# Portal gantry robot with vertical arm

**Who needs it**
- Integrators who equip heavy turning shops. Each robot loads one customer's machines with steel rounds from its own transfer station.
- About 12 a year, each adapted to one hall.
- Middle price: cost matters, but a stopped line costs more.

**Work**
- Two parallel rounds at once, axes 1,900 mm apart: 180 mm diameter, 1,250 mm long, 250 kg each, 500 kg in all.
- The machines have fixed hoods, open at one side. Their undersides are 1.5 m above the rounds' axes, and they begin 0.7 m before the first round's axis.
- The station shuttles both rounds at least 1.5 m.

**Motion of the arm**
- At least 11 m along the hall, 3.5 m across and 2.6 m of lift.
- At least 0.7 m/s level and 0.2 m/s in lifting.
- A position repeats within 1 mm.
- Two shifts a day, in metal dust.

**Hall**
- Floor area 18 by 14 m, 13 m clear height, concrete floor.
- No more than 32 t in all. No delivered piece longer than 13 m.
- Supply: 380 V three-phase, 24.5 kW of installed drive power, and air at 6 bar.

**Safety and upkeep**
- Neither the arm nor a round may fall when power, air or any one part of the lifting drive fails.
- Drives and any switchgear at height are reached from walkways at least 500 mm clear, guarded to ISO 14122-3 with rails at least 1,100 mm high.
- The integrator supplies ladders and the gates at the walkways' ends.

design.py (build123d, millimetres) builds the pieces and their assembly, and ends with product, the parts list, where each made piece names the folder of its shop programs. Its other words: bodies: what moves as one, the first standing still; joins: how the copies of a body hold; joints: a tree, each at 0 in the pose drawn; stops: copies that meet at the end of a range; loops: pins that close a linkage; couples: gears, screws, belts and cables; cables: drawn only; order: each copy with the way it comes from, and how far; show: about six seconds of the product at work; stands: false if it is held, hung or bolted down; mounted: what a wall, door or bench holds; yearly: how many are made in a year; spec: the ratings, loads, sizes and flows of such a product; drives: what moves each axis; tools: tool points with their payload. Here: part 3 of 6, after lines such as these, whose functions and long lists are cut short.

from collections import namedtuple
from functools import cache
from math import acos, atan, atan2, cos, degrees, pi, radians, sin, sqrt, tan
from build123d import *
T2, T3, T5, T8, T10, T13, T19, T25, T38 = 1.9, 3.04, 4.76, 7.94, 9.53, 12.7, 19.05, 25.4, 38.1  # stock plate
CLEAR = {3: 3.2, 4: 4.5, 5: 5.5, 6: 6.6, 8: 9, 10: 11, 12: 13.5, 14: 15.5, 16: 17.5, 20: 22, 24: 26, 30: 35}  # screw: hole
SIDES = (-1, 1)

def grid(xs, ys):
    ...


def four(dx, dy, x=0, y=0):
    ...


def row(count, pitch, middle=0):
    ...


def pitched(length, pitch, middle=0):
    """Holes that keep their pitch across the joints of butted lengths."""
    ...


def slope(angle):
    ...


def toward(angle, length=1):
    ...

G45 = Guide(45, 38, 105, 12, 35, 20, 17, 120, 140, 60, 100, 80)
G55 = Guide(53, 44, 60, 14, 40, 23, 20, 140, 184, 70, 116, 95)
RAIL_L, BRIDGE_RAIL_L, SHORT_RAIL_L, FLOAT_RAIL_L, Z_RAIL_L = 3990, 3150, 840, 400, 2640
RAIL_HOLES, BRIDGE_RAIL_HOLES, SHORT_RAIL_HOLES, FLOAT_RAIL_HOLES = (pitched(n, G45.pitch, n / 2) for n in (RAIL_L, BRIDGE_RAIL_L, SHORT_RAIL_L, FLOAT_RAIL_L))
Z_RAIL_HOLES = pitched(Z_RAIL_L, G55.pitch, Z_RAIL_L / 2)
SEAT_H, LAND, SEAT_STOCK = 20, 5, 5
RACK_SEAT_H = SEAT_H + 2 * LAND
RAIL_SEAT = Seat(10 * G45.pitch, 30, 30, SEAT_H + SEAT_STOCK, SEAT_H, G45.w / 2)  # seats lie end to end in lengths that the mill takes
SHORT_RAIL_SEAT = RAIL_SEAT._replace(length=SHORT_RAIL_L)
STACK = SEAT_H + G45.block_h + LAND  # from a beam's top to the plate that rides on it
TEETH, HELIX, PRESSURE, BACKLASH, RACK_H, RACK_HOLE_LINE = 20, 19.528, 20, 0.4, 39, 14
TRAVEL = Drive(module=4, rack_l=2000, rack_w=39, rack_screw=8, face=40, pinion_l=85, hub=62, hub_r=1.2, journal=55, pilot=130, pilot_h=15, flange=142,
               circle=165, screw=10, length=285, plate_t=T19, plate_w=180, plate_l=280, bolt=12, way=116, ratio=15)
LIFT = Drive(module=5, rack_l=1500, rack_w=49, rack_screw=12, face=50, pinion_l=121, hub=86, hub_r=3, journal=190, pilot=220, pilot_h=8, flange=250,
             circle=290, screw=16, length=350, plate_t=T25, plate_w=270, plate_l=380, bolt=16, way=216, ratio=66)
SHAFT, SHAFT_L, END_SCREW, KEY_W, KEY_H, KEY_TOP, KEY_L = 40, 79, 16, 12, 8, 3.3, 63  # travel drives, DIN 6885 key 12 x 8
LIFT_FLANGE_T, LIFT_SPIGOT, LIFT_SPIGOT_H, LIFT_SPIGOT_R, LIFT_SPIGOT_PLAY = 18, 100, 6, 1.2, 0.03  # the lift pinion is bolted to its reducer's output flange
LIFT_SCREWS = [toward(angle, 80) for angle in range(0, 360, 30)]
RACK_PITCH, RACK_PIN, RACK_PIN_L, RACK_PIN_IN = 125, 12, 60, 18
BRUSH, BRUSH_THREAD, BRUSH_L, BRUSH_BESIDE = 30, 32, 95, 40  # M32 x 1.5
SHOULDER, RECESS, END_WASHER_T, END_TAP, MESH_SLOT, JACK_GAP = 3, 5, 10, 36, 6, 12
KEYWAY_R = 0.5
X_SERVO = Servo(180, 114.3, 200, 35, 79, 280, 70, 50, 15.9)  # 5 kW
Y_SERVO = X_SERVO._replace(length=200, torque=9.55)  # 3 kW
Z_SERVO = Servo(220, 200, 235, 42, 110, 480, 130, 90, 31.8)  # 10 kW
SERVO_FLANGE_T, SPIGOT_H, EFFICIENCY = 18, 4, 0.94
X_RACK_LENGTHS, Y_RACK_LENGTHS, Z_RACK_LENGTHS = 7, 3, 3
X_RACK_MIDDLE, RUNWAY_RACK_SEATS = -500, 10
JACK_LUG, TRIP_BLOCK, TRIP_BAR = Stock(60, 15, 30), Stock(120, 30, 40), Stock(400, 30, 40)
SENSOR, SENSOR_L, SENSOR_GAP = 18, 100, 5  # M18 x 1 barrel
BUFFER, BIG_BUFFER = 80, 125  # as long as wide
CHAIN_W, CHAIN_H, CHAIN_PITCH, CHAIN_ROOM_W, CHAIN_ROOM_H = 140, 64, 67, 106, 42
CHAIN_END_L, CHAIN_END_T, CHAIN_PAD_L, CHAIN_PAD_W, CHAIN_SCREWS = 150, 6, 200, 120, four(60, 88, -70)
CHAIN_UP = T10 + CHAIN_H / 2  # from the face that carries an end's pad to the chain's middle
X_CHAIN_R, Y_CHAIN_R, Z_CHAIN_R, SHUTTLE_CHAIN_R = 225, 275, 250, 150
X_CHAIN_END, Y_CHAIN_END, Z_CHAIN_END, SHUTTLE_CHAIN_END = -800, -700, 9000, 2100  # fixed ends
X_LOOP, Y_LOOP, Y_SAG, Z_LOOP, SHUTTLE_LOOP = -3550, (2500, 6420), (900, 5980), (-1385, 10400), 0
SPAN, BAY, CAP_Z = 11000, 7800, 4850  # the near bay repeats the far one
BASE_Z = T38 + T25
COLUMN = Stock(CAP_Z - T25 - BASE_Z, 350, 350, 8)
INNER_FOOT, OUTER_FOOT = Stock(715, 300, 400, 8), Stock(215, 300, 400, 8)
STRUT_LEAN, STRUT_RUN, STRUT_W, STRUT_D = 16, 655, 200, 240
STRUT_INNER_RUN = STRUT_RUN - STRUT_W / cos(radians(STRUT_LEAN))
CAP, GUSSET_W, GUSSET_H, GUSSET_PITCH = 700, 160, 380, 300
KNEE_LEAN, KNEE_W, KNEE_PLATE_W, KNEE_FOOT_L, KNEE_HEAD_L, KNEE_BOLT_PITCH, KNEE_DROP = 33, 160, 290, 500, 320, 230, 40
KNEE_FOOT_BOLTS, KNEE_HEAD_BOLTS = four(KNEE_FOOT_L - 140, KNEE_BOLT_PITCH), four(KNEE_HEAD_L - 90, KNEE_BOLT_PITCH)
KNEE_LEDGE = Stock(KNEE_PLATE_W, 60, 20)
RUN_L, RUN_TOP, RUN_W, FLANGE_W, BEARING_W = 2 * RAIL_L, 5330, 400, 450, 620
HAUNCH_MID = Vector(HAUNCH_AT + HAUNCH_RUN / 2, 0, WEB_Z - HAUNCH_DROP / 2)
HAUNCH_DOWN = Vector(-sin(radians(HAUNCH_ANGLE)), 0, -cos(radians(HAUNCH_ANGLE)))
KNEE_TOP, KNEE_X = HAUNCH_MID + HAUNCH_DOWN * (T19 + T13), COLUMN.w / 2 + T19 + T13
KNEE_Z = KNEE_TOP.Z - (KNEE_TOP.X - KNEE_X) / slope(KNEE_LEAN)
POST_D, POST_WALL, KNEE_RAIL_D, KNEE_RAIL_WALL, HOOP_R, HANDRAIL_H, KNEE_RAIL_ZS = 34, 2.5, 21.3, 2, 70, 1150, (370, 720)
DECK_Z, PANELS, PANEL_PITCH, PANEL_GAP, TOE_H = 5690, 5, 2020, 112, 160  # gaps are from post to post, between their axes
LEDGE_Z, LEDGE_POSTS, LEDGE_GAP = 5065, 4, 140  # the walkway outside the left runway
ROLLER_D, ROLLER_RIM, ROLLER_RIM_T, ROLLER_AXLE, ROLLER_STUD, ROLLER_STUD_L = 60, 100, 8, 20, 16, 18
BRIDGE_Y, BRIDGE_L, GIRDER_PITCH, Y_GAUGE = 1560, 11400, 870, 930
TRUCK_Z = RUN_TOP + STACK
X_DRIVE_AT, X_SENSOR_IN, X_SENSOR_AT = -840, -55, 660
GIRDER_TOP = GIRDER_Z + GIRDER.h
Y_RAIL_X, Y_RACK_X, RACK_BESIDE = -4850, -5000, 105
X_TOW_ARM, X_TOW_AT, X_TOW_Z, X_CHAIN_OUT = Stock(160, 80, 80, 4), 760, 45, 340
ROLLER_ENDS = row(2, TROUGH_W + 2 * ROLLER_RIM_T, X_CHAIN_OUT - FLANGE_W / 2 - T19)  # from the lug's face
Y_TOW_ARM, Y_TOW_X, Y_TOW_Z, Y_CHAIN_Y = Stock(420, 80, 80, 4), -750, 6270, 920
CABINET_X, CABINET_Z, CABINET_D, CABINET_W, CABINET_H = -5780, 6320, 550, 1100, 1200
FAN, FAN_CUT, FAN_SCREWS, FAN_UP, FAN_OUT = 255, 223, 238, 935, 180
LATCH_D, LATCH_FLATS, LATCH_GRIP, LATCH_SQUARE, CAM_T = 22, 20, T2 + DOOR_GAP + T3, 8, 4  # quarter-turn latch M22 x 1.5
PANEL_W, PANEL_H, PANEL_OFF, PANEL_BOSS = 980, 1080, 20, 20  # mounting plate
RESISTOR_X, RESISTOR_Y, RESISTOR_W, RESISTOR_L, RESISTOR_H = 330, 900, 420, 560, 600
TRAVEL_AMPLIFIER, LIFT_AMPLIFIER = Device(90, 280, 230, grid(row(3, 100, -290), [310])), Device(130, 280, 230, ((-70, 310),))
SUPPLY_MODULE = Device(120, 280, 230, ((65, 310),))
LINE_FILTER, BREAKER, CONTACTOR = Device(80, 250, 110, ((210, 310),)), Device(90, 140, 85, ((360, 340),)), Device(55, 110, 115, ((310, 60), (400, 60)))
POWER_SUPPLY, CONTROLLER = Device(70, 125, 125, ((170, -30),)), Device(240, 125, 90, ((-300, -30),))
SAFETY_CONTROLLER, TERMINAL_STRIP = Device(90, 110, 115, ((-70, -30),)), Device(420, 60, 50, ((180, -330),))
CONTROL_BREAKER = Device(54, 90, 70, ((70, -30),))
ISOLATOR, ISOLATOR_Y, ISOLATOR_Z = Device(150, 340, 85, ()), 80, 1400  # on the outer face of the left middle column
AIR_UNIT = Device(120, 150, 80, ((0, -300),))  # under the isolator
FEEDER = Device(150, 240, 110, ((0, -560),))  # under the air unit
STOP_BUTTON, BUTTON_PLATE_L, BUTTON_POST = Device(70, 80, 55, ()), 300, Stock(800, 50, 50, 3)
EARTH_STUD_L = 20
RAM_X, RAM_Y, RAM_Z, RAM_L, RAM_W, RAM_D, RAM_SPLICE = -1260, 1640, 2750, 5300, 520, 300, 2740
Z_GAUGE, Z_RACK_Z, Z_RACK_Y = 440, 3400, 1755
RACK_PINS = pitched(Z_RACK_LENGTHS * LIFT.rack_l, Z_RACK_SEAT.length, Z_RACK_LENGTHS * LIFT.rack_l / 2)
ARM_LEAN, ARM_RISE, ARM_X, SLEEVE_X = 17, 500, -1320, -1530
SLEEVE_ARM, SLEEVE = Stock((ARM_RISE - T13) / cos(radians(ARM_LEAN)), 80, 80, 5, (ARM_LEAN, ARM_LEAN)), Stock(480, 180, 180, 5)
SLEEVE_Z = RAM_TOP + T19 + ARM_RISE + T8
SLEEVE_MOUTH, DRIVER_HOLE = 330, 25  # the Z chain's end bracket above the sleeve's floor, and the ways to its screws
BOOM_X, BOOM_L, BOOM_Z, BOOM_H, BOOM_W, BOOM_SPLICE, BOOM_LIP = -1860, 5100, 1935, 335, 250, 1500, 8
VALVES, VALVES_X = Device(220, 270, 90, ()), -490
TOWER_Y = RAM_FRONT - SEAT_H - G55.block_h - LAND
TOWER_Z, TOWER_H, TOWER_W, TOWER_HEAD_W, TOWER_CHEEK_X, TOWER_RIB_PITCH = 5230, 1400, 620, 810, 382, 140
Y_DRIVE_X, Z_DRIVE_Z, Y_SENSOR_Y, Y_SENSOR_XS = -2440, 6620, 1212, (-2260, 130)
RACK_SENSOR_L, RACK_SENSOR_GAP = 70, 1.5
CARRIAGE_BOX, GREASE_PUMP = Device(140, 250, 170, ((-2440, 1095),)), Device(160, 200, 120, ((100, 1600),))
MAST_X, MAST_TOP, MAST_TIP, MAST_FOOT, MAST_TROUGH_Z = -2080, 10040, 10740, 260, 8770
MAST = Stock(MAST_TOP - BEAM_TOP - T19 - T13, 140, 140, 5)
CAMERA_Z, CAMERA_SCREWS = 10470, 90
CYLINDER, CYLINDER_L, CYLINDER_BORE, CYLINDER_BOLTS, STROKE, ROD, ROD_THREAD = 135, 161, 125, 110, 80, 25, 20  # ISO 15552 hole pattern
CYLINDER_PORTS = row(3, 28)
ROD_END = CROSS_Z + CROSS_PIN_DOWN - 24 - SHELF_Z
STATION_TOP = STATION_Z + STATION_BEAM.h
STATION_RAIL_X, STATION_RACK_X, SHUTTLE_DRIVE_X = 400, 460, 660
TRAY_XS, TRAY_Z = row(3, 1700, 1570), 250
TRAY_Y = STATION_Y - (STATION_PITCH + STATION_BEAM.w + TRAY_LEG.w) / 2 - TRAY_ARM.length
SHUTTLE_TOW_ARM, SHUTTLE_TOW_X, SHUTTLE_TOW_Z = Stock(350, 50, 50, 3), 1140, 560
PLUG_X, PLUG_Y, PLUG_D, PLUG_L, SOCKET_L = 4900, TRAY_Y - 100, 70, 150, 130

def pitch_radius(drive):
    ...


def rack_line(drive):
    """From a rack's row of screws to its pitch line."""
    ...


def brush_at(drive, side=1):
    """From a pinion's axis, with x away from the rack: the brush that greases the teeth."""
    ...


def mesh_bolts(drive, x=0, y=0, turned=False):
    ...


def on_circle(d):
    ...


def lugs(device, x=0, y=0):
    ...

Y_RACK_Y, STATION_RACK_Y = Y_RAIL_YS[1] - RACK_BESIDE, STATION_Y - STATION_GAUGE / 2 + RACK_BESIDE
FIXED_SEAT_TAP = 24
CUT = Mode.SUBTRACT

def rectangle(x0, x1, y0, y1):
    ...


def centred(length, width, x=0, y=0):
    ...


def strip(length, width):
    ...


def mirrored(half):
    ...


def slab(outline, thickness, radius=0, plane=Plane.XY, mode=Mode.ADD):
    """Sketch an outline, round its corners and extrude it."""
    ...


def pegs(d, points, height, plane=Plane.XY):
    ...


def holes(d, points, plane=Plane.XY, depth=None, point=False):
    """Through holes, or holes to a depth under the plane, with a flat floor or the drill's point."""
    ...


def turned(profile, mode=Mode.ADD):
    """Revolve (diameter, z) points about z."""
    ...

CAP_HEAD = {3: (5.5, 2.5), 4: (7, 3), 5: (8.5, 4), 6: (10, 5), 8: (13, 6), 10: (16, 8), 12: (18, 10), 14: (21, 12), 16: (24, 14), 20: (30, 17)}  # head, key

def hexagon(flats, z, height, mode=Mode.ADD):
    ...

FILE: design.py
# ---------------------------------------------------------------- bought guides and racks


def rail_section(guide, play=0):
    w, h = guide.w / 2 + play, guide.h
    return mirrored([(w, 0), (w, h - 28 + play), (w - 6, h - 22 + play), (w - 6, h - 16 - play), (w, h - 10 - play), (w, h - 3 + play), (w - 3, h + play)])


def rail(guide, length, screws):
    slab(rail_section(guide), length, plane=Plane.YZ)
    holes(guide.screw + 2, grid(screws, [0]))
    holes(guide.sink_d, grid(screws, [0]), Plane.XY.offset(guide.h), guide.sink)


def runner(guide, wipers=18):
    """A flanged block round its rail, with end wipers and four tapped holes."""
    w, top, body = guide.block_w / 2, guide.block_h, guide.block_l - 2 * wipers
    slab(mirrored([(w - 17, 10), (w - 17, top - 24), (w, top - 22), (w, top)]), body, plane=Plane.YZ.offset(-body / 2))
    slab(rectangle(19 - w, w - 19, 11, top - 2), guide.block_l, plane=Plane.YZ.offset(-guide.block_l / 2))
    pegs(8, [(0, top - 10)], 12, Plane.YZ.offset(guide.block_l / 2))  # grease nipple or air port
    slab(rail_section(guide, 0.04), guide.block_l, plane=Plane.YZ.offset(-guide.block_l / 2), mode=CUT)
    holes(guide.screw, four(guide.along, guide.across), Plane.XY.offset(top), 20)


def rack(drive, lengths):
    """Along x, pitch line on y = 0, teeth toward +y; a gap lies at x = 0 in the middle of its width."""
    length = lengths * drive.rack_l  # butted lengths are drawn as one
    m, pitch = drive.module, 2 * pi * pitch_radius(drive) / TEETH
    lean, skew = slope(PRESSURE) / cos(radians(HELIX)), drive.rack_w * slope(HELIX)
    count = round(length / pitch)
    tooth = mirrored([(pitch / 4 + 1.25 * m * lean, -1.25 * m), (pitch / 4 - m * lean, m)])
    teeth = [(middle + x, y) for middle in row(count, -pitch, length / 2) for x, y in tooth]
    with BuildSketch(Plane((skew / 2, 0, 0))) as side:
        Polygon((0, m - RACK_H), (length, m - RACK_H), (length, -1.25 * m), *teeth, (0, -1.25 * m), align=None)
    extrude(side.sketch, drive.rack_w / cos(radians(HELIX)), dir=Vector(-skew, 0, drive.rack_w).normalized(), clean=False)
    with Locations((0, 0, drive.rack_w)), Locations(*grid(pitched(length, RACK_PITCH, length / 2), [-rack_line(drive)])):
        CounterBoreHole(drive.rack_screw / 2 + 1, CAP_HEAD[drive.rack_screw][0] / 2 + 1, drive.rack_screw + 1, drive.rack_w + 1)


@cache
def make_rail():
    """X, Y and station rail."""
    with BuildPart() as piece:
        rail(G45, RAIL_L, RAIL_HOLES)
    return piece.part


@cache
def make_bridge_rail():
    """Lengthens the bridge's rail, and starts a run of X rail."""
    with BuildPart() as piece:
        rail(G45, BRIDGE_RAIL_L, BRIDGE_RAIL_HOLES)
    return piece.part


@cache
def make_short_rail():
    """Lengthens the station's rail, and ends a run of X rail."""
    with BuildPart() as piece:
        rail(G45, SHORT_RAIL_L, SHORT_RAIL_HOLES)
    return piece.part


@cache
def make_float_rail():
    """Lets the bridge's right end move along the span; tapped from below."""
    with BuildPart() as piece:
        slab(rail_section(G45), FLOAT_RAIL_L, plane=Plane.YZ)
        holes(G45.screw, grid(FLOAT_RAIL_HOLES, [0]), -Plane.XY, FIXED_SEAT_TAP)
    return piece.part


@cache
def make_float_block():
    """Block of the floating seat."""
    with BuildPart() as piece:
        runner(G45)
    return piece.part


@cache
def make_z_rail():
    """Ram rail."""
    with BuildPart() as piece:
        rail(G55, Z_RAIL_L, Z_RAIL_HOLES)
    return piece.part


@cache
def make_guide_block():
    """X, Y and station block."""
    with BuildPart() as piece:
        runner(G45)
    return piece.part


@cache
def make_z_guide_block():
    """Ram block."""
    with BuildPart() as piece:
        runner(G55)
    return piece.part


@cache
def make_fall_arrester():
    """Grips a ram rail when its air is dropped."""
    with BuildPart() as piece:
        runner(G55)
        pegs(32, grid(row(2, 92), [40]), 150, Plane.YZ.offset(G55.block_l / 2 - 20))  # spring packs
    return piece.part


@cache
def make_x_rack():
    """Rack on a runway."""
    with BuildPart() as piece:
        rack(TRAVEL, X_RACK_LENGTHS)
    return piece.part


@cache
def make_y_rack():
    """Rack on the rear girder."""
    with BuildPart() as piece:
        rack(TRAVEL, Y_RACK_LENGTHS)
    return piece.part


@cache
def make_z_rack():
    """Rack on the ram."""
    with BuildPart() as piece:
        rack(LIFT, Z_RACK_LENGTHS)
        holes(RACK_PIN, grid(RACK_PINS, [-rack_line(LIFT)]))
    return piece.part


@cache
def make_station_rack():
    """Rack on the station."""
    with BuildPart() as piece:
        rack(TRAVEL, 1)
    return piece.part


@cache
def make_rack_brush():
    """Spreads the pump's grease on a rack's teeth; its holder is screwed into the plate at z = 0."""
    with BuildPart() as piece:
        turned([(0, -BRUSH_L), (BRUSH, -BRUSH_L), (BRUSH, -35), (20, -35), (20, -20), (BRUSH_THREAD, -20), (BRUSH_THREAD, 0), (10, 0), (10, 22), (0, 22)])  # bristles end at the tips
        hexagon(36, 0, 10)
    return piece.part


def buffer(size):
    turned([(0, -18), (12, -18), (12, 0), (size, 0), (size, 0.8 * size), (0.7 * size, size), (0, size)])


@cache
def make_buffer():
    """Y, Z and station buffer."""
    with BuildPart() as piece:
        buffer(BUFFER)
    return piece.part


@cache
def make_truck_buffer():
    """X buffer."""
    with BuildPart() as piece:
        buffer(BIG_BUFFER)
    return piece.part


# ---------------- bought energy chains; x runs along the chain from the mouth of an end bracket, whose pad lies toward -y


def chain_bracket():
    """Sole, two cheeks, and the clamp that takes the pull off the lines."""
    sole = Plane((0, -CHAIN_H / 2, 0), (1, 0, 0), (0, 1, 0))
    slab(strip(-CHAIN_END_L, CHAIN_W), CHAIN_H, 3, sole)
    slab(strip(25 - CHAIN_END_L, CHAIN_ROOM_W), CHAIN_H, plane=sole.offset(CHAIN_END_T), mode=CUT)
    slab(centred(24, CHAIN_ROOM_W), CHAIN_END_L, 8, Plane.YZ.offset(-CHAIN_END_L), CUT)
    holes(CLEAR[6], CHAIN_SCREWS, sole)


def energy_chain(name):
    """The moving end bracket and the links that go with it."""
    chain = CHAINS[name]
    with BuildLine() as way:
        corners = [point(chain.moving.inverse(), *corner) for corner in (chain.moving.position, *chain.links)]
        FilletPolyline(*corners, radius=chain.radius) if len(corners) > 2 else Line(*corners)
    path = way.wire()
    count = round(path.length / CHAIN_PITCH)
    links = [Pos(path @ u) * Rot(0, 0, degrees(atan2((path % u).Y, (path % u).X))) for u in row(count, 1 / count, 0.5)]
    with BuildSketch() as plates:
        with Locations(*links):
            RectangleRounded(CHAIN_PITCH - 12, CHAIN_H, 12)
    with BuildSketch() as room:
        trace(path, CHAIN_ROOM_H)
    extrude(plates.sketch, CHAIN_W / 2, both=True)
    extrude(room.sketch, CHAIN_W / 2 - 6, both=True)
    extrude(room.sketch, CHAIN_ROOM_W / 2, both=True, mode=CUT)
    chain_bracket()


@cache
def make_chain_anchor():
    """Fixed end bracket of a chain."""
    with BuildPart() as piece:
        chain_bracket()
    return piece.part


@cache
def make_roller_axle():
    """Fixed part of a support roller; its collar lies on the lug at z = 0."""
    with BuildPart() as piece:
        start, end = ROLLER_ENDS
        turned([(0, -ROLLER_STUD_L), (ROLLER_STUD, -ROLLER_STUD_L), (ROLLER_STUD, 0), (32, 0), (32, start), (ROLLER_AXLE, start), (ROLLER_AXLE, end + 0.5), (0, end + 0.5)])
        hexagon(24, end + 0.5, 8)
    return piece.part


@cache
def make_chain_roller():
    """Carries the X chain's upper run between two flared rims, clear of the lines that enter the fixed end."""
    with BuildPart() as piece:
        (start, end), bore = ROLLER_ENDS, ROLLER_AXLE + 0.1
        side = [(bore, 0), (ROLLER_RIM, 0), (ROLLER_RIM, ROLLER_RIM_T / 2), (ROLLER_D, ROLLER_RIM_T)]
        turned([(d, start + z) for d, z in side] + [(d, end - z) for d, z in reversed(side)])
    return piece.part


@cache
def make_x_chain():
    """From the runway's walkway to the left truck."""
    with BuildPart() as piece:
        energy_chain("X")
    return piece.part


@cache
def make_y_chain():
    """From the bridge's walkway to the carriage."""
    with BuildPart() as piece:
        energy_chain("Y")
    return piece.part


@cache
def make_z_chain():
    """From the mast to the ram."""
    with BuildPart() as piece:
        energy_chain("Z")
    return piece.part


@cache
def make_shuttle_chain():
    """From the station's tray to the left pedestal."""
    with BuildPart() as piece:
        energy_chain("Shuttle")
    return piece.part


# ---------------- bought reducers and servos; z = 0 is the flange, and the shaft points down


def carrier_profile(drive, play=0):
    """The output's journal in its taper roller bearings, and its planet carrier."""
    journal, carrier = drive.journal + play, drive.flange - 30 + play
    return [(journal, -drive.pilot_h - SHOULDER), (journal, 70 - play), (carrier, 70 - play), (carrier, 130 + play), (0, 130 + play)]


def input_profile(drive, servo, play=0):
    """The sun shaft and the hub that clamps the motor's shaft."""
    hub, start = servo.shaft + 45 + play, drive.length - servo.shaft_l - 10 - play
    return [(0, 130.5 - 5 * play), (25 + play, 130.5 - 5 * play), (25 + play, start), (hub, start), (hub, drive.length - 15 + play), (0, drive.length - 15 + play)]


def clamp_seat(drive, servo):
    """Where the head of the hub's clamp screw bears."""
    return Plane((servo.shaft / 2 + 8, 8, drive.length - 40), (1, 0, 0), (0, 1, 0))


def rotor_profile(servo, play=0):
    """Shaft, magnet drum, brake disc and encoder stub."""
    shaft, drum, disc = servo.shaft + play, servo.flange * 0.5 + 10 * play, servo.flange * 0.65 + 10 * play
    brake = servo.length + servo.brake_l / 2
    return [(0, -servo.shaft_l), (shaft, -servo.shaft_l), (shaft, 45 - play), (drum, 45 - play), (drum, servo.length - 35 + play),
            (shaft, servo.length - 35 + play), (shaft, brake - 6 - play), (disc, brake - 6 - play), (disc, brake + 6 + play),
            (12 + play, brake + 6 + play), (12 + play, servo.length + servo.brake_l + 25 + play), (0, servo.length + servo.brake_l + 25 + play)]


def output_flange(drive):
    turned([(0, -drive.pilot_h), (drive.pilot - 2, -drive.pilot_h), (drive.pilot - 0.04, 1 - drive.pilot_h), (drive.pilot - 0.04, 0), (0, 0)])
    slab(centred(drive.flange, drive.flange), drive.screw + 15, 8)
    holes(drive.screw, on_circle(drive.circle), Plane.YX, drive.screw + 12)


def reducer(drive, servo):
    output_flange(drive)
    pegs(drive.flange - 4, [(0, 0)], drive.length - 50, Plane.XY.offset(25))
    slab(centred(drive.flange, drive.flange), 70, 20, Plane.XY.offset(drive.length - 95))
    slab(centred(servo.flange, servo.flange), 25, 12, Plane.XY.offset(drive.length - 25))
    top = Plane.XY.offset(drive.length)
    holes(servo.spigot, [(0, 0)], top, SPIGOT_H + 1)
    holes(servo.shaft + 6, [(0, 0)], top, 20)
    holes(12, on_circle(servo.circle), top, 22)
    turned([(0, -drive.pilot_h - SHOULDER), *carrier_profile(drive, 0.1)], CUT)
    turned(input_profile(drive, servo, 0.1), CUT)
    holes(16, [(0, 0)], clamp_seat(drive, servo).offset(drive.flange), drive.flange)  # way to the clamp screw


def key_seat():
    return Plane((SHAFT / 2 + KEY_TOP - 0.3 - KEY_H, 0, -TRAVEL.pilot_h - SHOULDER - SHAFT_L / 2), (0, 0, 1), (1, 0, 0))


def parallel_key(plane=Plane.XY, mode=Mode.ADD):
    with BuildSketch(plane) as sketch:
        SlotOverall(KEY_L, KEY_W)
    extrude(sketch.sketch, KEY_H, mode=mode)


def output_shaft():
    shoulder, d = -TRAVEL.pilot_h - SHOULDER, SHAFT - 0.02
    end = shoulder - SHAFT_L
    turned([(0, end + END_TAP), (END_SCREW, end + END_TAP), (END_SCREW, end), (d - 2, end), (d, end + 1), (d, shoulder), *carrier_profile(TRAVEL)])
    parallel_key(key_seat(), CUT)


def reducer_input(drive, servo):
    turned(input_profile(drive, servo))
    holes(servo.shaft, [(0, 0)], Plane.XY.offset(drive.length), servo.shaft_l + 2)
    slab(strip(drive.flange, 2), 70, plane=Plane.XY.offset(drive.length - 70), mode=CUT)
    seat = clamp_seat(drive, servo)
    holes(14, [(0, 0)], seat.offset(40), 40)
    holes(CLEAR[8], [(0, 0)], seat, 8)
    holes(8, [(0, 0)], seat)


def octagon(flats):
    return [toward(a + 22.5, flats / 2 / cos(pi / 8)) for a in range(0, 360, 45)]


def power_socket(servo):
    """Where the keyed power and brake plug meets its socket; it points along +x."""
    return Vector(servo.flange * 0.25 + 30, -servo.flange * 0.65, servo.length * 0.72)


def encoder_socket(servo):
    return Vector(servo.flange * 0.35 + 25, 0, servo.length + servo.brake_l + servo.encoder_l / 2)


def stator(servo, box=0.8):
    """Flange, ribbed case and terminal box."""
    turned([(0, -SPIGOT_H), (servo.spigot - 2, -SPIGOT_H), (servo.spigot - 0.04, 1 - SPIGOT_H), (servo.spigot - 0.04, 0), (0, 0)])
    slab(centred(servo.flange, servo.flange), SERVO_FLANGE_T, 12)
    holes(CLEAR[12], on_circle(servo.circle))
    slab(octagon(servo.circle - 32), servo.length)
    for across in row(3, servo.flange / 7):
        slab(centred(servo.flange, 6, 0, across), servo.length)
        slab(centred(6, servo.flange, across), servo.length)
    socket = power_socket(servo)
    slab(rectangle(30 - socket.X, socket.X - 30, -servo.flange * box, 0), servo.length * 0.4, 8, Plane.XY.offset(socket.Z - servo.length * 0.2))
    pegs(36, [(socket.Y, socket.Z)], socket.X, Plane.YZ)
    turned(rotor_profile(servo, 0.1), CUT)


def brake(servo):
    """z = 0 is the back of the stator."""
    slab(octagon(servo.circle - 30), servo.brake_l, 10)
    turned([(d, z - servo.length) for d, z in rotor_profile(servo, 0.1)], CUT)


def encoder(servo):
    """z = 0 is the back of the brake."""
    d = servo.flange * 0.7
    turned([(0, 0), (d, 0), (d, servo.encoder_l - 8), (d - 16, servo.encoder_l), (0, servo.encoder_l)])
    pegs(24, [(0, servo.encoder_l / 2)], encoder_socket(servo).X, Plane.YZ)
    holes(12.1, [(0, 0)], Plane.YX, 26)


@cache
def make_travel_reducer():
    """Housing and ring gear."""
    with BuildPart() as piece:
        reducer(TRAVEL, X_SERVO)
    return piece.part


@cache
def make_travel_reducer_output():
    """Planet carrier and shaft."""
    with BuildPart() as piece:
        output_shaft()
    return piece.part


@cache
def make_travel_reducer_input():
    """Sun shaft and clamping hub."""
    with BuildPart() as piece:
        reducer_input(TRAVEL, X_SERVO)
    return piece.part


@cache
def make_lift_reducer():
    """Housing and ring gear."""
    with BuildPart() as piece:
        reducer(LIFT, Z_SERVO)
    return piece.part

@cache
def make_lift_reducer_output():
    """Planet carrier and output flange."""
    with BuildPart() as piece:
        face = Plane.XY.offset(-LIFT.pilot_h - SHOULDER)
        turned([(0, face.origin.Z), *carrier_profile(LIFT)])
        holes(LIFT_SPIGOT, [(0, 0)], -face, LIFT_SPIGOT_H + 2)
        chamfer(edges().filter_by(GeomType.CIRCLE).sort_by_distance(face.origin + (LIFT_SPIGOT / 2, 0, 0))[0], 1.5)
        holes(12, LIFT_SCREWS, -face, 22)
    return piece.part


@cache
def make_lift_reducer_input():
    """Sun shaft and clamping hub."""
    with BuildPart() as piece:
        reducer_input(LIFT, Z_SERVO)
    return piece.part


@cache
def make_travel_key():
    """DIN 6885."""
    with BuildPart() as piece:
        parallel_key()
        chamfer(piece.edges().group_by(Axis.Z)[-1], KEYWAY_R)
    return piece.part


@cache
def make_x_stator():
    """5 kW servo."""
    with BuildPart() as piece:
        stator(X_SERVO)
    return piece.part


@cache
def make_x_rotor():
    """Its rotor."""
    with BuildPart() as piece:
        turned(rotor_profile(X_SERVO))
    return piece.part


@cache
def make_x_brake():
    """Its spring-applied brake."""
    with BuildPart() as piece:
        brake(X_SERVO)
    return piece.part


@cache
def make_x_encoder():
    """Its absolute encoder."""
    with BuildPart() as piece:
        encoder(X_SERVO)
    return piece.part


@cache
def make_y_stator():
    """3 kW servo."""
    with BuildPart() as piece:
        stator(Y_SERVO)
    return piece.part


@cache
def make_y_rotor():
    """Its rotor."""
    with BuildPart() as piece:
        turned(rotor_profile(Y_SERVO))
    return piece.part


@cache
def make_y_brake():
    """Its spring-applied brake."""
    with BuildPart() as piece:
        brake(Y_SERVO)
    return piece.part


@cache
def make_y_encoder():
    """Its absolute encoder."""
    with BuildPart() as piece:
        encoder(Y_SERVO)
    return piece.part


@cache
def make_z_stator():
    """10 kW servo."""
    with BuildPart() as piece:
        stator(Z_SERVO, 1.15)
    return piece.part


@cache
def make_z_rotor():
    """Its rotor."""
    with BuildPart() as piece:
        turned(rotor_profile(Z_SERVO))
    return piece.part


@cache
def make_z_brake():
    """Its spring-applied brake."""
    with BuildPart() as piece:
        brake(Z_SERVO)
    return piece.part


@cache
def make_z_encoder():
    """Its absolute encoder."""
    with BuildPart() as piece:
        encoder(Z_SERVO)
    return piece.part


@cache
def make_shuttle_motor():
    """Right-angle geared servo with its own amplifier."""
    with BuildPart() as piece:
        output_flange(TRAVEL)
        slab(centred(160, 170), 215, 25, Plane.XY.offset(25))
        pegs(90, [(0, 150)], 60, Plane.XZ.offset(80))
        slab(octagon(140), 235, 6, Plane((0, -135, 150), (1, 0, 0), (0, -1, 0)))
        slab(centred(100, 130, 0, -230), 60, 8, Plane.XY.offset(210))
        pegs(30, [(-230, 245)], 30, Plane.YZ.offset(-80))
        turned([(0, -TRAVEL.pilot_h - SHOULDER), *carrier_profile(TRAVEL, 0.1)], CUT)
    return piece.part


@cache
def make_shuttle_motor_shaft():
    """Its output."""
    with BuildPart() as piece:
        output_shaft()
    return piece.part


# ---------------------------------------------------------------- bought pneumatics and electrics


@cache
def make_cylinder():
    """Barrel, with check valves and the switches' plug on its rear cap; z = 0 is the rod end."""
    with BuildPart() as piece:
        slab(centred(CYLINDER, CYLINDER), CYLINDER_L, 10)
        turned([(0, 0), (ROD + 0.1, 0), (ROD + 0.1, 28), (CYLINDER_BORE, 28), (CYLINDER_BORE, 58 + STROKE), (0, 58 + STROKE)], CUT)
        holes(12, four(CYLINDER_BOLTS, CYLINDER_BOLTS), Plane.YX, 22)
        pegs(20, grid([0], CYLINDER_PORTS), 25, Plane.XY.offset(CYLINDER_L))
    return piece.part


@cache
def make_piston_rod():
    """Piston and rod, drawn in."""
    with BuildPart() as piece:
        piston = CYLINDER_BORE - 0.1
        turned([(0, ROD_END), (ROD_THREAD, ROD_END), (ROD_THREAD, ROD_END + 36), (ROD, ROD_END + 36), (ROD, 28 + STROKE), (piston, 28 + STROKE), (piston, 58 + STROKE), (0, 58 + STROKE)])
    return piece.part


@cache
def make_limit_switch():
    """Its face is z = 0."""
    with BuildPart() as piece:
        turned([(0, 0), (SENSOR, 0), (SENSOR, SENSOR_L), (12, SENSOR_L), (12, SENSOR_L + 12), (0, SENSOR_L + 12)])
    return piece.part


@cache
def make_part_sensor():
    """Looks down at the work beside the jaws."""
    with BuildPart() as piece:
        turned([(0, 0), (SENSOR, 0), (SENSOR, 60), (12, 60), (12, 72), (0, 72)])
    return piece.part


@cache
def make_rack_sensor():
    """Counts the Z rack's teeth from their side, and so sees the ram move without its motor."""
    with BuildPart() as piece:
        turned([(0, 0), (SENSOR, 0), (SENSOR, RACK_SENSOR_L), (12, RACK_SENSOR_L), (12, RACK_SENSOR_L + 12), (0, RACK_SENSOR_L + 12)])
    return piece.part


@cache
def make_sensor_nut():
    """Locks a sensor at its gap."""
    with BuildPart() as piece:
        hexagon(24, 0, 4)
        holes(SENSOR, [(0, 0)])
    return piece.part


def gland(size, bore):
    turned([(0, -9), (size, -9), (size, 0), (size + 2, 0), (size + 2, 22), (bore + 4, 28), (0, 28)])
    hexagon(size + 4, 0, 6)
    holes(bore, [(0, 0)])


def housing(device, terminals=0, ribs=0):
    """A device's case on a back plate with two screw lugs; rows of terminals and cooling ribs on its face."""
    slab(centred(device.w, device.h), device.depth, 4)
    slab(centred(min(device.w, 50), device.h + 40), 3, 3)
    holes(CLEAR[5], lugs(device))
    face = Plane.XY.offset(device.depth)
    if terminals:
        holes(7, grid(row(terminals, device.w / (terminals + 0.5)), row(2, device.h - 24)), face, 8)
    for y in row(ribs, 14):
        slab(centred(device.w - 24, 6, 0, y), 4, plane=face.offset(-4), mode=CUT)


def grille(depth):
    slab(centred(FAN, FAN), 8, 6)
    slab(centred(FAN_CUT - 2, FAN_CUT - 2), depth, 4, Plane.YX)
    for x in row(10, 20):
        slab(centred(10, FAN_CUT - 24, x), depth + 8, plane=Plane.XY.offset(-depth), mode=CUT)
    holes(CLEAR[4], four(FAN_SCREWS, FAN_SCREWS))


@cache
def make_power_gland():
    """Grips a power cable."""
    with BuildPart() as piece:
        gland(32, 21)
    return piece.part


@cache
def make_signal_gland():
    """Grips a signal cable."""
    with BuildPart() as piece:
        gland(20, 13)
    return piece.part


@cache
def make_filter_fan():
    """Blows into the cabinet."""
    with BuildPart() as piece:
        grille(90)
    return piece.part


@cache
def make_outlet_filter():
    """Lets the air out."""
    with BuildPart() as piece:
        grille(25)
    return piece.part


@cache
def make_travel_amplifier():
    """Feeds an X or Y servo."""
    with BuildPart() as piece:
        housing(TRAVEL_AMPLIFIER, 4, 9)
    return piece.part


@cache
def make_lift_amplifier():
    """Feeds the Z servo."""
    with BuildPart() as piece:
        housing(LIFT_AMPLIFIER, 6, 9)
    return piece.part


@cache
def make_supply_module():
    """Feeds the amplifiers' common DC link, and switches their braking energy into the resistor."""
    with BuildPart() as piece:
        housing(SUPPLY_MODULE, 6, 9)
    return piece.part


@cache
def make_line_filter():
    """Between breaker and contactors."""
    with BuildPart() as piece:
        housing(LINE_FILTER, 4)
    return piece.part


@cache
def make_breaker():
    """Protects the cabinet."""
    with BuildPart() as piece:
        housing(BREAKER, 3)
        slab(centred(30, 14), 14, 2, Plane.XY.offset(BREAKER.depth))
    return piece.part


@cache
def make_control_breaker():
    """Protects the power supply's thin leads."""
    with BuildPart() as piece:
        housing(CONTROL_BREAKER, 3)
        slab(centred(30, 10), 10, 2, Plane.XY.offset(CONTROL_BREAKER.depth))
    return piece.part


@cache
def make_contactor():
    """Two in series cut the amplifiers' mains."""
    with BuildPart() as piece:
        housing(CONTACTOR, 3)
    return piece.part


@cache
def make_power_supply():
    """The 24 V rail."""
    with BuildPart() as piece:
        housing(POWER_SUPPLY, 4, 4)
    return piece.part


@cache
def make_motion_controller():
    """Runs the axes and keeps the X motors in step."""
    with BuildPart() as piece:
        housing(CONTROLLER, 12, 3)
    return piece.part


@cache
def make_safety_controller():
    """Watches the stop buttons, the overtravel and zone switches, and the ram's speed."""
    with BuildPart() as piece:
        housing(SAFETY_CONTROLLER, 6)
    return piece.part


@cache
def make_terminal_strip():
    """Where the outside cables end."""
    with BuildPart() as piece:
        housing(TERMINAL_STRIP, 24)
    return piece.part


@cache
def make_isolator():
    """Where the mains enter the machine."""
    with BuildPart() as piece:
        housing(ISOLATOR)
        pegs(60, grid([0], row(2, 140)), 30, Plane.XY.offset(ISOLATOR.depth))
    return piece.part


@cache
def make_air_unit():
    """Where the air enters the machine."""
    with BuildPart() as piece:
        housing(AIR_UNIT)
        pegs(40, [(0, 0)], 20, Plane.XY.offset(AIR_UNIT.depth))
    return piece.part


@cache
def make_station_feeder():
    """Protects the station's branch, and cuts it at an emergency stop."""
    with BuildPart() as piece:
        housing(FEEDER)
        chamfer(piece.edges().group_by(Axis.Z)[-1], 3)
    return piece.part


@cache
def make_stop_button():
    """Emergency stop."""
    with BuildPart() as piece:
        housing(STOP_BUTTON)
        top = STOP_BUTTON.depth
        turned([(0, top), (28, top), (28, top + 15), (40, top + 15), (40, top + 24), (28, top + 30), (0, top + 30)])
    return piece.part


@cache
def make_junction_box():
    """Gathers the carriage's switches, and releases the arresters."""
    with BuildPart() as piece:
        housing(CARRIAGE_BOX)
        chamfer(piece.edges().group_by(Axis.Z)[-1], 3)
    return piece.part


@cache
def make_grease_pump():
    """Feeds every block and rack brush of a truck or the carriage; the station is greased by hand from the floor."""
    with BuildPart() as piece:
        housing(GREASE_PUMP)
        pegs(140, [(0, 0)], 130, Plane.XY.offset(GREASE_PUMP.depth))
    return piece.part


@cache
def make_valve_terminal():
    """Works both clamps; its ports face the boom's opening."""
    with BuildPart() as piece:
        housing(VALVES)
        for x in row(4, 50):
            slab(centred(36, 190, x), 30, 5, Plane.XY.offset(VALVES.depth))
    return piece.part


@cache
def make_braking_resistor():
    """Takes the energy of braking and lowering."""
    with BuildPart() as piece:
        slab(centred(RESISTOR_W, RESISTOR_L), RESISTOR_H, 6)
        slab(centred(RESISTOR_W, RESISTOR_L + 60), T5, 6)
        holes(CLEAR[8], four(RESISTOR_W - 60, RESISTOR_L + 30))
        for y, z in grid(row(2, 260), row(7, 60, RESISTOR_H * 0.6)):
            slab(centred(200, 18, y, z), 10, plane=Plane.YZ.offset(RESISTOR_W / 2 - 10), mode=CUT)
    return piece.part


@cache
def make_camera():
    """Watches the cell from the mast."""
    with BuildPart() as piece:
        slab(centred(CAMERA_SCREWS + 30, 70), 3, 8)
        holes(CLEAR[5], grid(row(2, CAMERA_SCREWS), [0]))
        turned([(0, 0), (60, 0), (60, 110), (30, 130), (30, 260), (0, 260)])
        pegs(12, [(0, MAST.w + 8)], 35, Plane.YZ.offset(-35))  # socket
        pegs(90, [(0, 0)], 220, Plane((0, 0, 270), z_dir=(-0.5, -1, 0)).offset(-90))
    return piece.part


@cache
def make_station_plug():
    """Where the station's cable ends."""
    with BuildPart() as piece:
        turned([(0, 0), (30, 0), (50, 50), (PLUG_D, 60), (PLUG_D, PLUG_L), (56, PLUG_L), (56, PLUG_L + 30), (0, PLUG_L + 30)])
    return piece.part


@cache
def make_station_socket():
    """Coupler on the cable from the station's feeder."""
    with BuildPart() as piece:
        turned([(0, 31), (56.1, 31), (56.1, 0), (PLUG_D, 0), (PLUG_D, SOCKET_L - 50), (30, SOCKET_L), (0, SOCKET_L)])
    return piece.part


# ---------------------------------------------------------------- layout, in the order of assembly

UP, DOWN, LEFT, RIGHT, FRONT, BACK = map(Vector, ((0, 0, 1), (0, 0, -1), (-1, 0, 0), (1, 0, 0), (0, -1, 0), (0, 1, 0)))
PLACES, BODIES, JOINS = {}, {"frame": []}, []
JOINTS, LOOPS, COUPLES, STOPS, FRAMES, EARTHS, TAILS = [], [], [], [], {}, {}, {}


def on(origin, x=RIGHT, z=UP):
    return Plane(origin, x, z).location


def xyz(vector):
    return [round(v, 4) for v in vector]


def point(frame, *at):
    return (frame * Pos(*at)).position


def heading(frame, way):
    return point(frame, *way) - frame.position


def copies(*pieces):
    return [f"{piece}-{k + 1}" for piece in pieces for k in range(len(PLACES[piece]))]


class Stage:
    """A weldment or sub-assembly: where its copies lie, how each comes in, and what it is joined to."""

    def __init__(self, name, body, frame=Location()):
        self.name, self.body, self.frame, self.steps = name, body, frame, []

    def put(self, piece, places, way=UP, travel=300, body=None, path=(), unit=False, **joins):
        """One copy, or a list of them. With unit, it belongs to the bought unit of the step before."""
        names = []
        for place in places if isinstance(places, list) else [places]:
            PLACES.setdefault(piece, []).append(self.frame * place)
            names.append(f"{piece}-{len(PLACES[piece])}")
        BODIES.setdefault(body or self.body, []).extend(names)
        for kind, others in joins.items():
            JOINS.extend([name, other, kind] for name in names for other in (others if isinstance(others, list) else [others]))
        if unit:
            self.steps[-1]["put"] += names
        else:
            self.step(list(names), way, travel, path)
        return names if isinstance(places, list) else names[0]

    def step(self, names, way, travel, path=()):
        if path:
            self.steps.append({"put": names, "path": [xyz(heading(self.frame, move)) for move in path]})
        else:
            self.steps.append({"put": names, "from": xyz(heading(self.frame, way)), "travel": travel})

    def screw(self, piece, face, points, travel=None, sideways=0, **joins):
        """Fasteners at points of a face, driven in along its normal; under an overhang each row first comes in sideways."""
        travel, normal = travel or int(piece.rpartition("x")[2]) + 2, heading(face, UP)
        if sideways:
            for s in SIDES:
                self.put(piece, [face * Pos(x, y) for x, y in points if SIDES[y > 0] == s], path=[normal * travel, heading(face, BACK) * s * sideways], **joins)
        else:
            self.put(piece, [face * Pos(*p) for p in points], normal, travel, **joins)

    def fit(self, other, way=UP, travel=600, path=()):
        """Another stage, built aside."""
        self.steps.append({"group": other.name, "steps": other.steps})
        self.step(["@" + other.name], way, travel, path)


def rack_place(drive, start, along, out=UP):
    """start lies on the rack's row of screws."""
    return on(start, along, out) * Pos(0, rack_line(drive))


def drive_frame(name, drive, place, near, stand=STACK + T25 + LAND - RACK_SEAT_H):
    """Under a mesh plate, with x away from the rack; and the turn that sets the pinion's teeth in the rack's gaps."""
    along = point(place.inverse(), *near).X
    middle = stand + drive.plate_t - drive.pilot_h - SHOULDER - drive.pinion_l + drive.face / 2
    rolled = along + (middle - drive.rack_w / 2) * slope(HELIX)
    FRAMES[name] = place * Pos(along, pitch_radius(drive), stand) * Rot(0, 0, 90)
    FRAMES[name + " spin"] = Rot(0, 0, -degrees(rolled / pitch_radius(drive)) % (360 / TEETH))


HANDS = {-1: "left", 1: "right"}
X_RACKS = {s: rack_place(TRAVEL, (s * SPAN / 2, X_RACK_MIDDLE - s * X_RACK_LENGTHS * TRAVEL.rack_l / 2, RUN_TOP + RACK_SEAT_H), BACK * s) for s in SIDES}
Y_RACK = rack_place(TRAVEL, (Y_RACK_X + Y_RACK_LENGTHS * TRAVEL.rack_l, Y_RACK_Y, GIRDER_TOP + RACK_SEAT_H), LEFT)
Z_RACK = rack_place(LIFT, (RAM_X + RAM_W / 2 + SEAT_H, Z_RACK_Y, Z_RACK_Z), UP, RIGHT)
STATION_RACK = rack_place(TRAVEL, (STATION_RACK_X, STATION_RACK_Y, STATION_TOP + RACK_SEAT_H), RIGHT)
for side in SIDES:
    drive_frame(f"X {HANDS[side]}", TRAVEL, X_RACKS[side], (0, BRIDGE_Y + X_DRIVE_AT, 0))
drive_frame("Y", TRAVEL, Y_RACK, (Y_DRIVE_X, 0, 0))
drive_frame("Z", LIFT, Z_RACK, (0, 0, Z_DRIVE_Z), TOWER_CHEEK_X + LAND - RAM_W / 2 - SEAT_H)
drive_frame("shuttle", TRAVEL, STATION_RACK, (SHUTTLE_DRIVE_X, 0, 0))
CABINET = Pos(CABINET_X, BRIDGE_Y, CABINET_Z)
PANEL = on((T2 + PANEL_OFF + T8, 0, CABINET_H / 2), BACK, RIGHT)
ISOLATOR_FACE = on((-SPAN / 2 - COLUMN.w / 2 - T10, ISOLATOR_Y, ISOLATOR_Z), FRONT, LEFT)
VALVE_FACE = on((VALVES_X, RAM_Y - BOOM_W / 2, BOOM_Z + BOOM_H / 2), RIGHT, FRONT)
TOWER = on((RAM_X, TOWER_Y, TOWER_Z), RIGHT, FRONT)
KNEE_PAD = on((COLUMN.w / 2, 0, KNEE_Z - KNEE_DROP), UP, RIGHT)
HAUNCH = on(HAUNCH_MID, HAUNCH_DOWN.cross(BACK), HAUNCH_DOWN)
DOOR = CABINET * on((CABINET_D + LATCH_GRIP, 0, CABINET_H / 2), UP, RIGHT)
RAIL_SEATS = [*[("Rail seat", RAIL_SEAT)] * 3, ("Short rail seat", SHORT_RAIL_SEAT)]  # under one length of rail
# A run of X rail: one length bridges the girders' splice, and the next run lies the other way round, so their joints are staggered
X_RAILS = [("Bridge rail", BRIDGE_RAIL_L, BRIDGE_RAIL_HOLES), *[("Rail", RAIL_L, RAIL_HOLES)] * 3, ("Short rail", SHORT_RAIL_L, SHORT_RAIL_HOLES)]
Chain, CHAINS = namedtuple("Chain", "bodies moving fixed across radius loop links"), {}


def chain_end(face, along, off):
    """Mouth of an end bracket; face is the point beneath it on what carries its pad."""
    return on(Vector(face) + off * CHAIN_UP, along, along.cross(off))


def plan_chains():
    """Each chain's ends, the corners of its loop from the moving end on, and the points that its drawn links run through."""
    x = -SPAN / 2 - X_CHAIN_OUT
    moving = chain_end((x, BRIDGE_Y + X_TOW_AT - CHAIN_PAD_L / 2, TRUCK_Z + T25 + X_TOW_Z + X_TOW_ARM.h / 2), FRONT, UP)
    fixed = chain_end((x, X_CHAIN_END, LEDGE_Z + T5 + T2), FRONT, UP)
    loop = [(x, X_LOOP, end.position.Z) for end in (moving, fixed)]
    CHAINS["X"] = Chain(("frame", "frame", "bridge"), moving, fixed, RIGHT, X_CHAIN_R, loop, [point(moving, 20 * CHAIN_PITCH)])

    def linked(name, bodies, moving, fixed, radius, corners):
        loop = [Vector(u, fixed.position.Y, z) for u, z in corners]
        last = loop[-1] - heading(fixed, RIGHT) * (radius + CHAIN_PITCH)
        CHAINS[name] = Chain((*bodies, bodies[1]), moving, fixed, BACK, radius, loop, [*loop, last])

    moving = chain_end((Y_TOW_X + CHAIN_PAD_L / 2, Y_CHAIN_Y, Y_TOW_Z - Y_TOW_ARM.h / 2), RIGHT, DOWN)
    fixed = chain_end((Y_CHAIN_END, Y_CHAIN_Y, DECK_Z + T3 + T2), RIGHT, UP)
    linked("Y", ("bridge", "carriage"), moving, fixed, Y_CHAIN_R, [(0, moving.position.Z), Y_SAG, Y_LOOP, (Y_LOOP[0], fixed.position.Z)])
    moving = chain_end((SLEEVE_X + SLEEVE.w / 2 - SLEEVE.wall, RAM_Y, SLEEVE_Z + SLEEVE_MOUTH), UP, LEFT)
    fixed = chain_end((MAST_X + MAST.w / 2 + T3, RAM_Y, Z_CHAIN_END), UP, RIGHT)
    linked("Z", ("carriage", "ram"), moving, fixed, Z_CHAIN_R, [(moving.position.X, SLEEVE_Z + SLEEVE.length + 225), Z_LOOP, (fixed.position.X + 6, Z_LOOP[1])])
    moving = chain_end((SHUTTLE_TOW_X - CHAIN_PAD_L / 2, TRAY_Y, SHUTTLE_TOW_Z + SHUTTLE_TOW_ARM.h / 2), LEFT, UP)
    fixed = chain_end((SHUTTLE_CHAIN_END, TRAY_Y, TRAY_Z + T2), LEFT, UP)
    linked("Shuttle", ("frame", "shuttle"), moving, fixed, SHUTTLE_CHAIN_R, [(SHUTTLE_LOOP, end.position.Z) for end in (moving, fixed)])


plan_chains()


def beneath(lengths, joints, start, length=1):
    """Those of a row of butt-welded lengths that lie under a stretch."""
    return lengths[sum(at <= start for at in joints):1 + sum(at < start + length for at in joints)]


def weld_seat(stage, piece, at, side, out, onto):
    """A seat or pad on a face that looks toward out, with its shoulder toward side."""
    stage.put(piece, on(at, out.cross(side), out), out, 100, weld=onto)


def weld_seats(stage, seats, start, along, side, lengths, joints=(), out=UP):
    at = Vector(start)
    for piece, seat in seats:
        weld_seat(stage, piece, at + along * seat.length / 2, side, out, beneath(lengths, joints, at.dot(along), seat.length))
        at += along * seat.length


def weld_block_pads(stage, blocks, z, master, plate):
    """Under a plate; master points to the rail whose blocks lie against a shoulder."""
    outermost = max(master.dot(Vector(p)) for p in blocks)
    for p in blocks:
        weld_seat(stage, "Datum pad" if master.dot(Vector(p)) == outermost else "Block pad", (*p, z), master, DOWN, plate)


def weld_chain_pad(stage, end, onto, way=None):
    stage.put("Chain pad", stage.frame.inverse() * end * on((0, -CHAIN_UP, 0), RIGHT, BACK), way or heading(end, BACK), 100, weld=onto)


def fit_chain(site, name):
    chain = CHAINS[name]
    for piece, end, body in (("Chain anchor", chain.fixed, chain.bodies[0]), (f"{name} chain", chain.moving, chain.bodies[-1])):
        off = heading(end, BACK)
        site.put(piece, end, body=body, path=[off * 5, RIGHT * 2 * CHAIN_PAD_L, UP * 300] if off.Z < -0.5 else [off * 5, UP * 2000 if name == "Z" else UP * 100])
        travel = SLEEVE.h if body == "ram" else CHAIN_H
        site.screw("Cap screw M6x12", end * on((0, CHAIN_END_T - CHAIN_H / 2, 0), RIGHT, BACK), CHAIN_SCREWS, travel, body=body)


def lay_rail(stage, piece, guide, place, screws):
    stage.put(piece, place, heading(place, UP))
    stage.screw(f"Cap screw M{guide.screw}x{guide.screw_l}", place * Pos(0, 0, guide.h - guide.sink), grid(screws, [0]))


def lay_rack(stage, piece, drive, place, lengths=1):
    name = stage.put(piece, place, heading(place, BACK), 60)
    sunk = place * Pos(0, -rack_line(drive), drive.rack_w - drive.rack_screw - 1)
    stage.screw("Cap screw M8x45" if drive is TRAVEL else "Cap screw M12x50", sunk, grid(pitched(lengths * drive.rack_l, RACK_PITCH, lengths * drive.rack_l / 2), [0]))
    return name


def weld_drive_seat(stage, name, drive, plate):
    """Four pads for a mesh plate, and the lug for its jack screw."""
    face = stage.frame.inverse() * FRAMES[name] * Pos(0, 0, -LAND)
    stage.screw("Drive pad", face, mesh_bolts(drive), 100, weld=plate)
    place = face * on((drive.plate_w / 2 + JACK_GAP + JACK_LUG.w / 2, -JACK_LUG.length / 2, JACK_LUG.h / 2), BACK)
    stage.put("Jack lug", place, heading(face, UP), 100, weld=plate)


def weld_earth_stud(stage, name, place, onto):
    stage.put("Earth stud", place, heading(place, UP), 100, weld=onto)
    EARTHS[name] = point(stage.frame * place, 0, 0, EARTH_STUD_L)


def weld_button_plate(stage, name, at, out, onto):
    """at: behind the button's middle, on what carries it."""
    face = on(at, UP.cross(out), out)
    stage.put("Button plate", face, out, 100, weld=onto)
    FRAMES[f"{name} button"] = stage.frame * face * Pos(0, 0, T10)


def weld_button_post(stage, name, foot, out, onto):
    post = stage.put("Button post", on(foot, UP, RIGHT), weld=onto)
    weld_button_plate(stage, name, Vector(foot) + out * BUTTON_POST.w / 2 + UP * (BUTTON_POST.length - STOP_BUTTON.h), out, post)


def fit_switches(stage, name, face, points, reach=STACK + T25 - TRIP_BAR.h - SENSOR_GAP, piece="Limit switch", length=SENSOR_L):
    """Barrel switches through a plate: their nuts lie on the face, and their tips reach so far beyond it."""
    stage.screw(piece, face * Pos(0, 0, -reach), points, length)
    stage.screw("Sensor nut", face, points, 60)
    TAILS[name] = [point(stage.frame * face, *p, length + 12 - reach) for p in points]


def fit_brush(stage, name, drive, side=1):
    face = FRAMES[name] * Pos(*brush_at(drive, side), -LAND)
    stage.screw("Rack brush", face, [(0, 0)], BRUSH_L + 5)
    TAILS[f"{name} brush"] = point(face, 0, 0, 22)


def fit_device(stage, piece, device, face):
    stage.put(piece, face, heading(face, UP), 150)
    stage.screw("Cap screw M5x10", face * Pos(0, 0, 3), lugs(device))


def fit_drive(host, name, axis, size, drive, meshing, motor=None, servo=None):
    """Reducer, mesh plate, pinion and servo, built aside and screwed on with the mesh set by the jack screw."""
    stage = Stage(f"{name} drive", host.body, FRAMES[name])
    flange, output, rotor = Pos(0, 0, drive.plate_t), f"{name} pinion", f"{name} rotor"
    shaft = flange * FRAMES[name + " spin"]
    if servo:
        stage.put(f"{size} reducer", flange)
        carrier = stage.put(f"{size} reducer output", shaft, body=output, unit=True)
        sun = stage.put(f"{size} reducer input", flange, body=rotor, unit=True)
    else:
        stage.put("Shuttle motor", flange)
        stage.put("Shuttle motor shaft", shaft, body=output, unit=True)
    stage.put(f"{size} mesh plate", Pos(), DOWN, 150)
    stage.screw("Cap screw M10x25" if drive is TRAVEL else "Cap screw M16x30", on((0, 0, drive.screw + 1), RIGHT, DOWN), on_circle(drive.circle))
    end = shaft * Pos(0, 0, -drive.pilot_h - SHOULDER - drive.pinion_l)
    if drive is TRAVEL:
        stage.put("Travel key", shaft * key_seat().location, heading(shaft, RIGHT), 30, body=output)
    gear = stage.put(f"{size} pinion", end, DOWN, 120, body=output)
    if drive is TRAVEL:
        stage.put("Travel end washer", end * on((0, 0, RECESS), RIGHT, DOWN), DOWN, 30, body=output)
        stage.screw(f"Bolt M{END_SCREW}x35", end * on((0, 0, RECESS - END_WASHER_T), RIGHT, DOWN), [(0, 0)], body=output)
    else:
        stage.screw("Cap screw M12x35", end * on((0, 0, drive.pinion_l - LIFT_FLANGE_T), RIGHT, DOWN), LIFT_SCREWS, body=output)
    turning = {"type": "hinge", "on": host.body, "at": xyz(stage.frame.position), "axis": xyz(heading(stage.frame, UP))}
    JOINTS.append({"name": output, "moves": output, **turning})
    slide = next(joint for joint in JOINTS if joint["name"] == axis)
    sense = heading(stage.frame, BACK).dot(Vector(*slide["axis"])) * (1 if slide["moves"] == host.body else -1)
    COUPLES.append({"follows": output, "drive": axis, "ratio": sense * degrees(1 / pitch_radius(drive)), "between": [gear, meshing]})
    if servo:
        seat = flange * Pos(0, 0, drive.length)
        stage.put(f"{motor} stator", seat, UP, 150)
        stage.put(f"{motor} rotor", seat, body=rotor, unit=True, clamp=sun)
        stage.put(f"{motor} brake", seat * Pos(0, 0, servo.length), unit=True)
        stage.put(f"{motor} encoder", seat * Pos(0, 0, servo.length + servo.brake_l), unit=True)
        stage.screw("Cap screw M12x35", seat * Pos(0, 0, SERVO_FLANGE_T), on_circle(servo.circle))
        stage.screw("Cap screw M8x20", flange * clamp_seat(drive, servo).location, [(0, 0)], drive.flange / 2 + 20, body=rotor)
        JOINTS.append({"name": rotor, "moves": rotor, **turning})
        COUPLES.append({"follows": rotor, "drive": output, "ratio": drive.ratio, "between": [sun, carrier], "unit": True})
    top = stage.frame * flange
    host.fit(stage, path=[heading(top, RIGHT) * (2 * drive.module + 1), heading(top, UP) * 200])
    host.screw(f"Washer M{drive.bolt}", top, mesh_bolts(drive), drive.length + 40, sideways=60)
    host.screw("Cap screw M12x45" if drive is TRAVEL else "Cap screw M16x55", top * Pos(0, 0, 2.5 if drive is TRAVEL else 3), mesh_bolts(drive), drive.length + 40, sideways=60)
    jack = Stage(f"{name} jack", host.body, stage.frame * on((drive.plate_w / 2, 0, JACK_LUG.h / 2 - 2 - LAND), BACK, RIGHT))
    jack.put("Bolt M10x35", Pos(0, 0, 35))
    jack.put("Jack nut", Pos(0, 0, JACK_GAP + JACK_LUG.w), DOWN, 40)
    host.fit(jack, heading(top, RIGHT), 30)


def support(name, frame, knees):
    stage, top, wall = Stage(name, "frame", frame), BASE_Z + INNER_FOOT.h, COLUMN.w / 2
    base = stage.put("Base plate", Pos(0, 0, T38))
    column = stage.put("Column", on((0, 0, BASE_Z), UP, RIGHT), weld=base)
    for piece, stock, way in (("Outer foot", OUTER_FOOT, LEFT), ("Inner foot", INNER_FOOT, RIGHT)):
        start = way * wall + UP * (BASE_Z + stock.h / 2)
        foot = stage.put(piece, on(start, way), way, weld=[base, column])
        stage.put("Foot cap", on(start + way * stock.length, UP.cross(way), way), way, weld=foot)
    out = Vector(cos(radians(STRUT_LEAN)), 0, sin(radians(STRUT_LEAN)))
    along = out.cross(BACK)
    belly = stage.put("Strut belly", on((wall + STRUT_INNER_RUN, 0, top), along, out), out, weld=[foot, column])
    back = stage.put("Strut back", on(Vector(wall + STRUT_RUN, 0, top) + along * T8 * slope(STRUT_LEAN), along, -out), out, weld=foot)
    for s in SIDES:
        stage.put("Strut side", on((wall, s * (STRUT_D - T8) / 2 + T8 / 2, top), RIGHT, FRONT), BACK * s, weld=[foot, column, belly, back])
    cap = stage.put("Column cap", Pos(0, 0, CAP_Z - T25), weld=column)
    for turn in (Rot(0, 0, a) for a in range(0, 360, 90)):
        gussets = [turn * on((wall, y + T13 / 2, CAP_Z - T25), RIGHT, FRONT) for y in row(2, GUSSET_PITCH)]
        stage.put("Cap gusset", gussets, heading(turn, RIGHT), weld=[column, cap])
    for turn in (frame.inverse() * knee for knee in knees):
        stage.put("Knee pad", turn * KNEE_PAD, heading(turn, RIGHT), weld=column)
        ledge = on((wall + KNEE_LEDGE.w / 2, -KNEE_LEDGE.length / 2, KNEE_Z - KNEE_DROP - (KNEE_FOOT_L + KNEE_LEDGE.h) / 2), BACK)
        stage.put("Knee ledge", turn * ledge, heading(turn, RIGHT), weld=column)
    if name == "left middle support":
        stage.put("Isolator pad", frame.inverse() * ISOLATOR_FACE * Pos(0, 0, -T10), LEFT, weld=column)
        weld_earth_stud(stage, "column", on((-wall + 60, wall, ISOLATOR_Z + 100), RIGHT, BACK), column)
    return stage, cap


def fit_knee(site, name, frame):
    stage, along = Stage(name, "frame", frame), Vector(sin(radians(KNEE_LEAN)), 0, cos(radians(KNEE_LEAN)))
    tube = stage.put("Knee tube", on((KNEE_X, 0, KNEE_Z), along, BACK))
    stage.put("Knee foot", KNEE_PAD * Pos(0, 0, T19), LEFT, weld=tube)
    stage.put("Knee head", HAUNCH * Pos(0, 0, T19), UP, weld=tube)
    site.fit(stage, LEFT if frame.position.X > 0 else RIGHT)
    site.screw("Bolt M16x30", frame * KNEE_PAD * Pos(0, 0, T19 + T13), KNEE_FOOT_BOLTS, sideways=400)
    site.screw("Bolt M16x30", frame * HAUNCH * Pos(0, 0, T19 + T13), KNEE_HEAD_BOLTS)


def fit_rail_panel(stage, place, width, brackets, hoop_piece, rail_piece):
    """The knee rails are threaded through the posts, and the hoop is lowered over their notches."""
    xs = row(len(brackets) - 2, width / (len(brackets) - 1))
    panel = Stage(f"rail panel {len(PLACES.get('Handrail post', ())) + 1}", stage.body, stage.frame * place)
    posts = [panel.put("Handrail post", on((x, 0, 0), UP, RIGHT), weld=bracket) for x, bracket in zip(xs, brackets[1:])]
    panel.put(rail_piece, [Pos(-width / 2, 0, z) for z in KNEE_RAIL_ZS], RIGHT, width, weld=posts)
    panel.put(hoop_piece, Pos(), UP, HANDRAIL_H + 50, weld=[*posts, *copies(rail_piece)[-2:], brackets[0], brackets[-1]])
    stage.fit(panel)
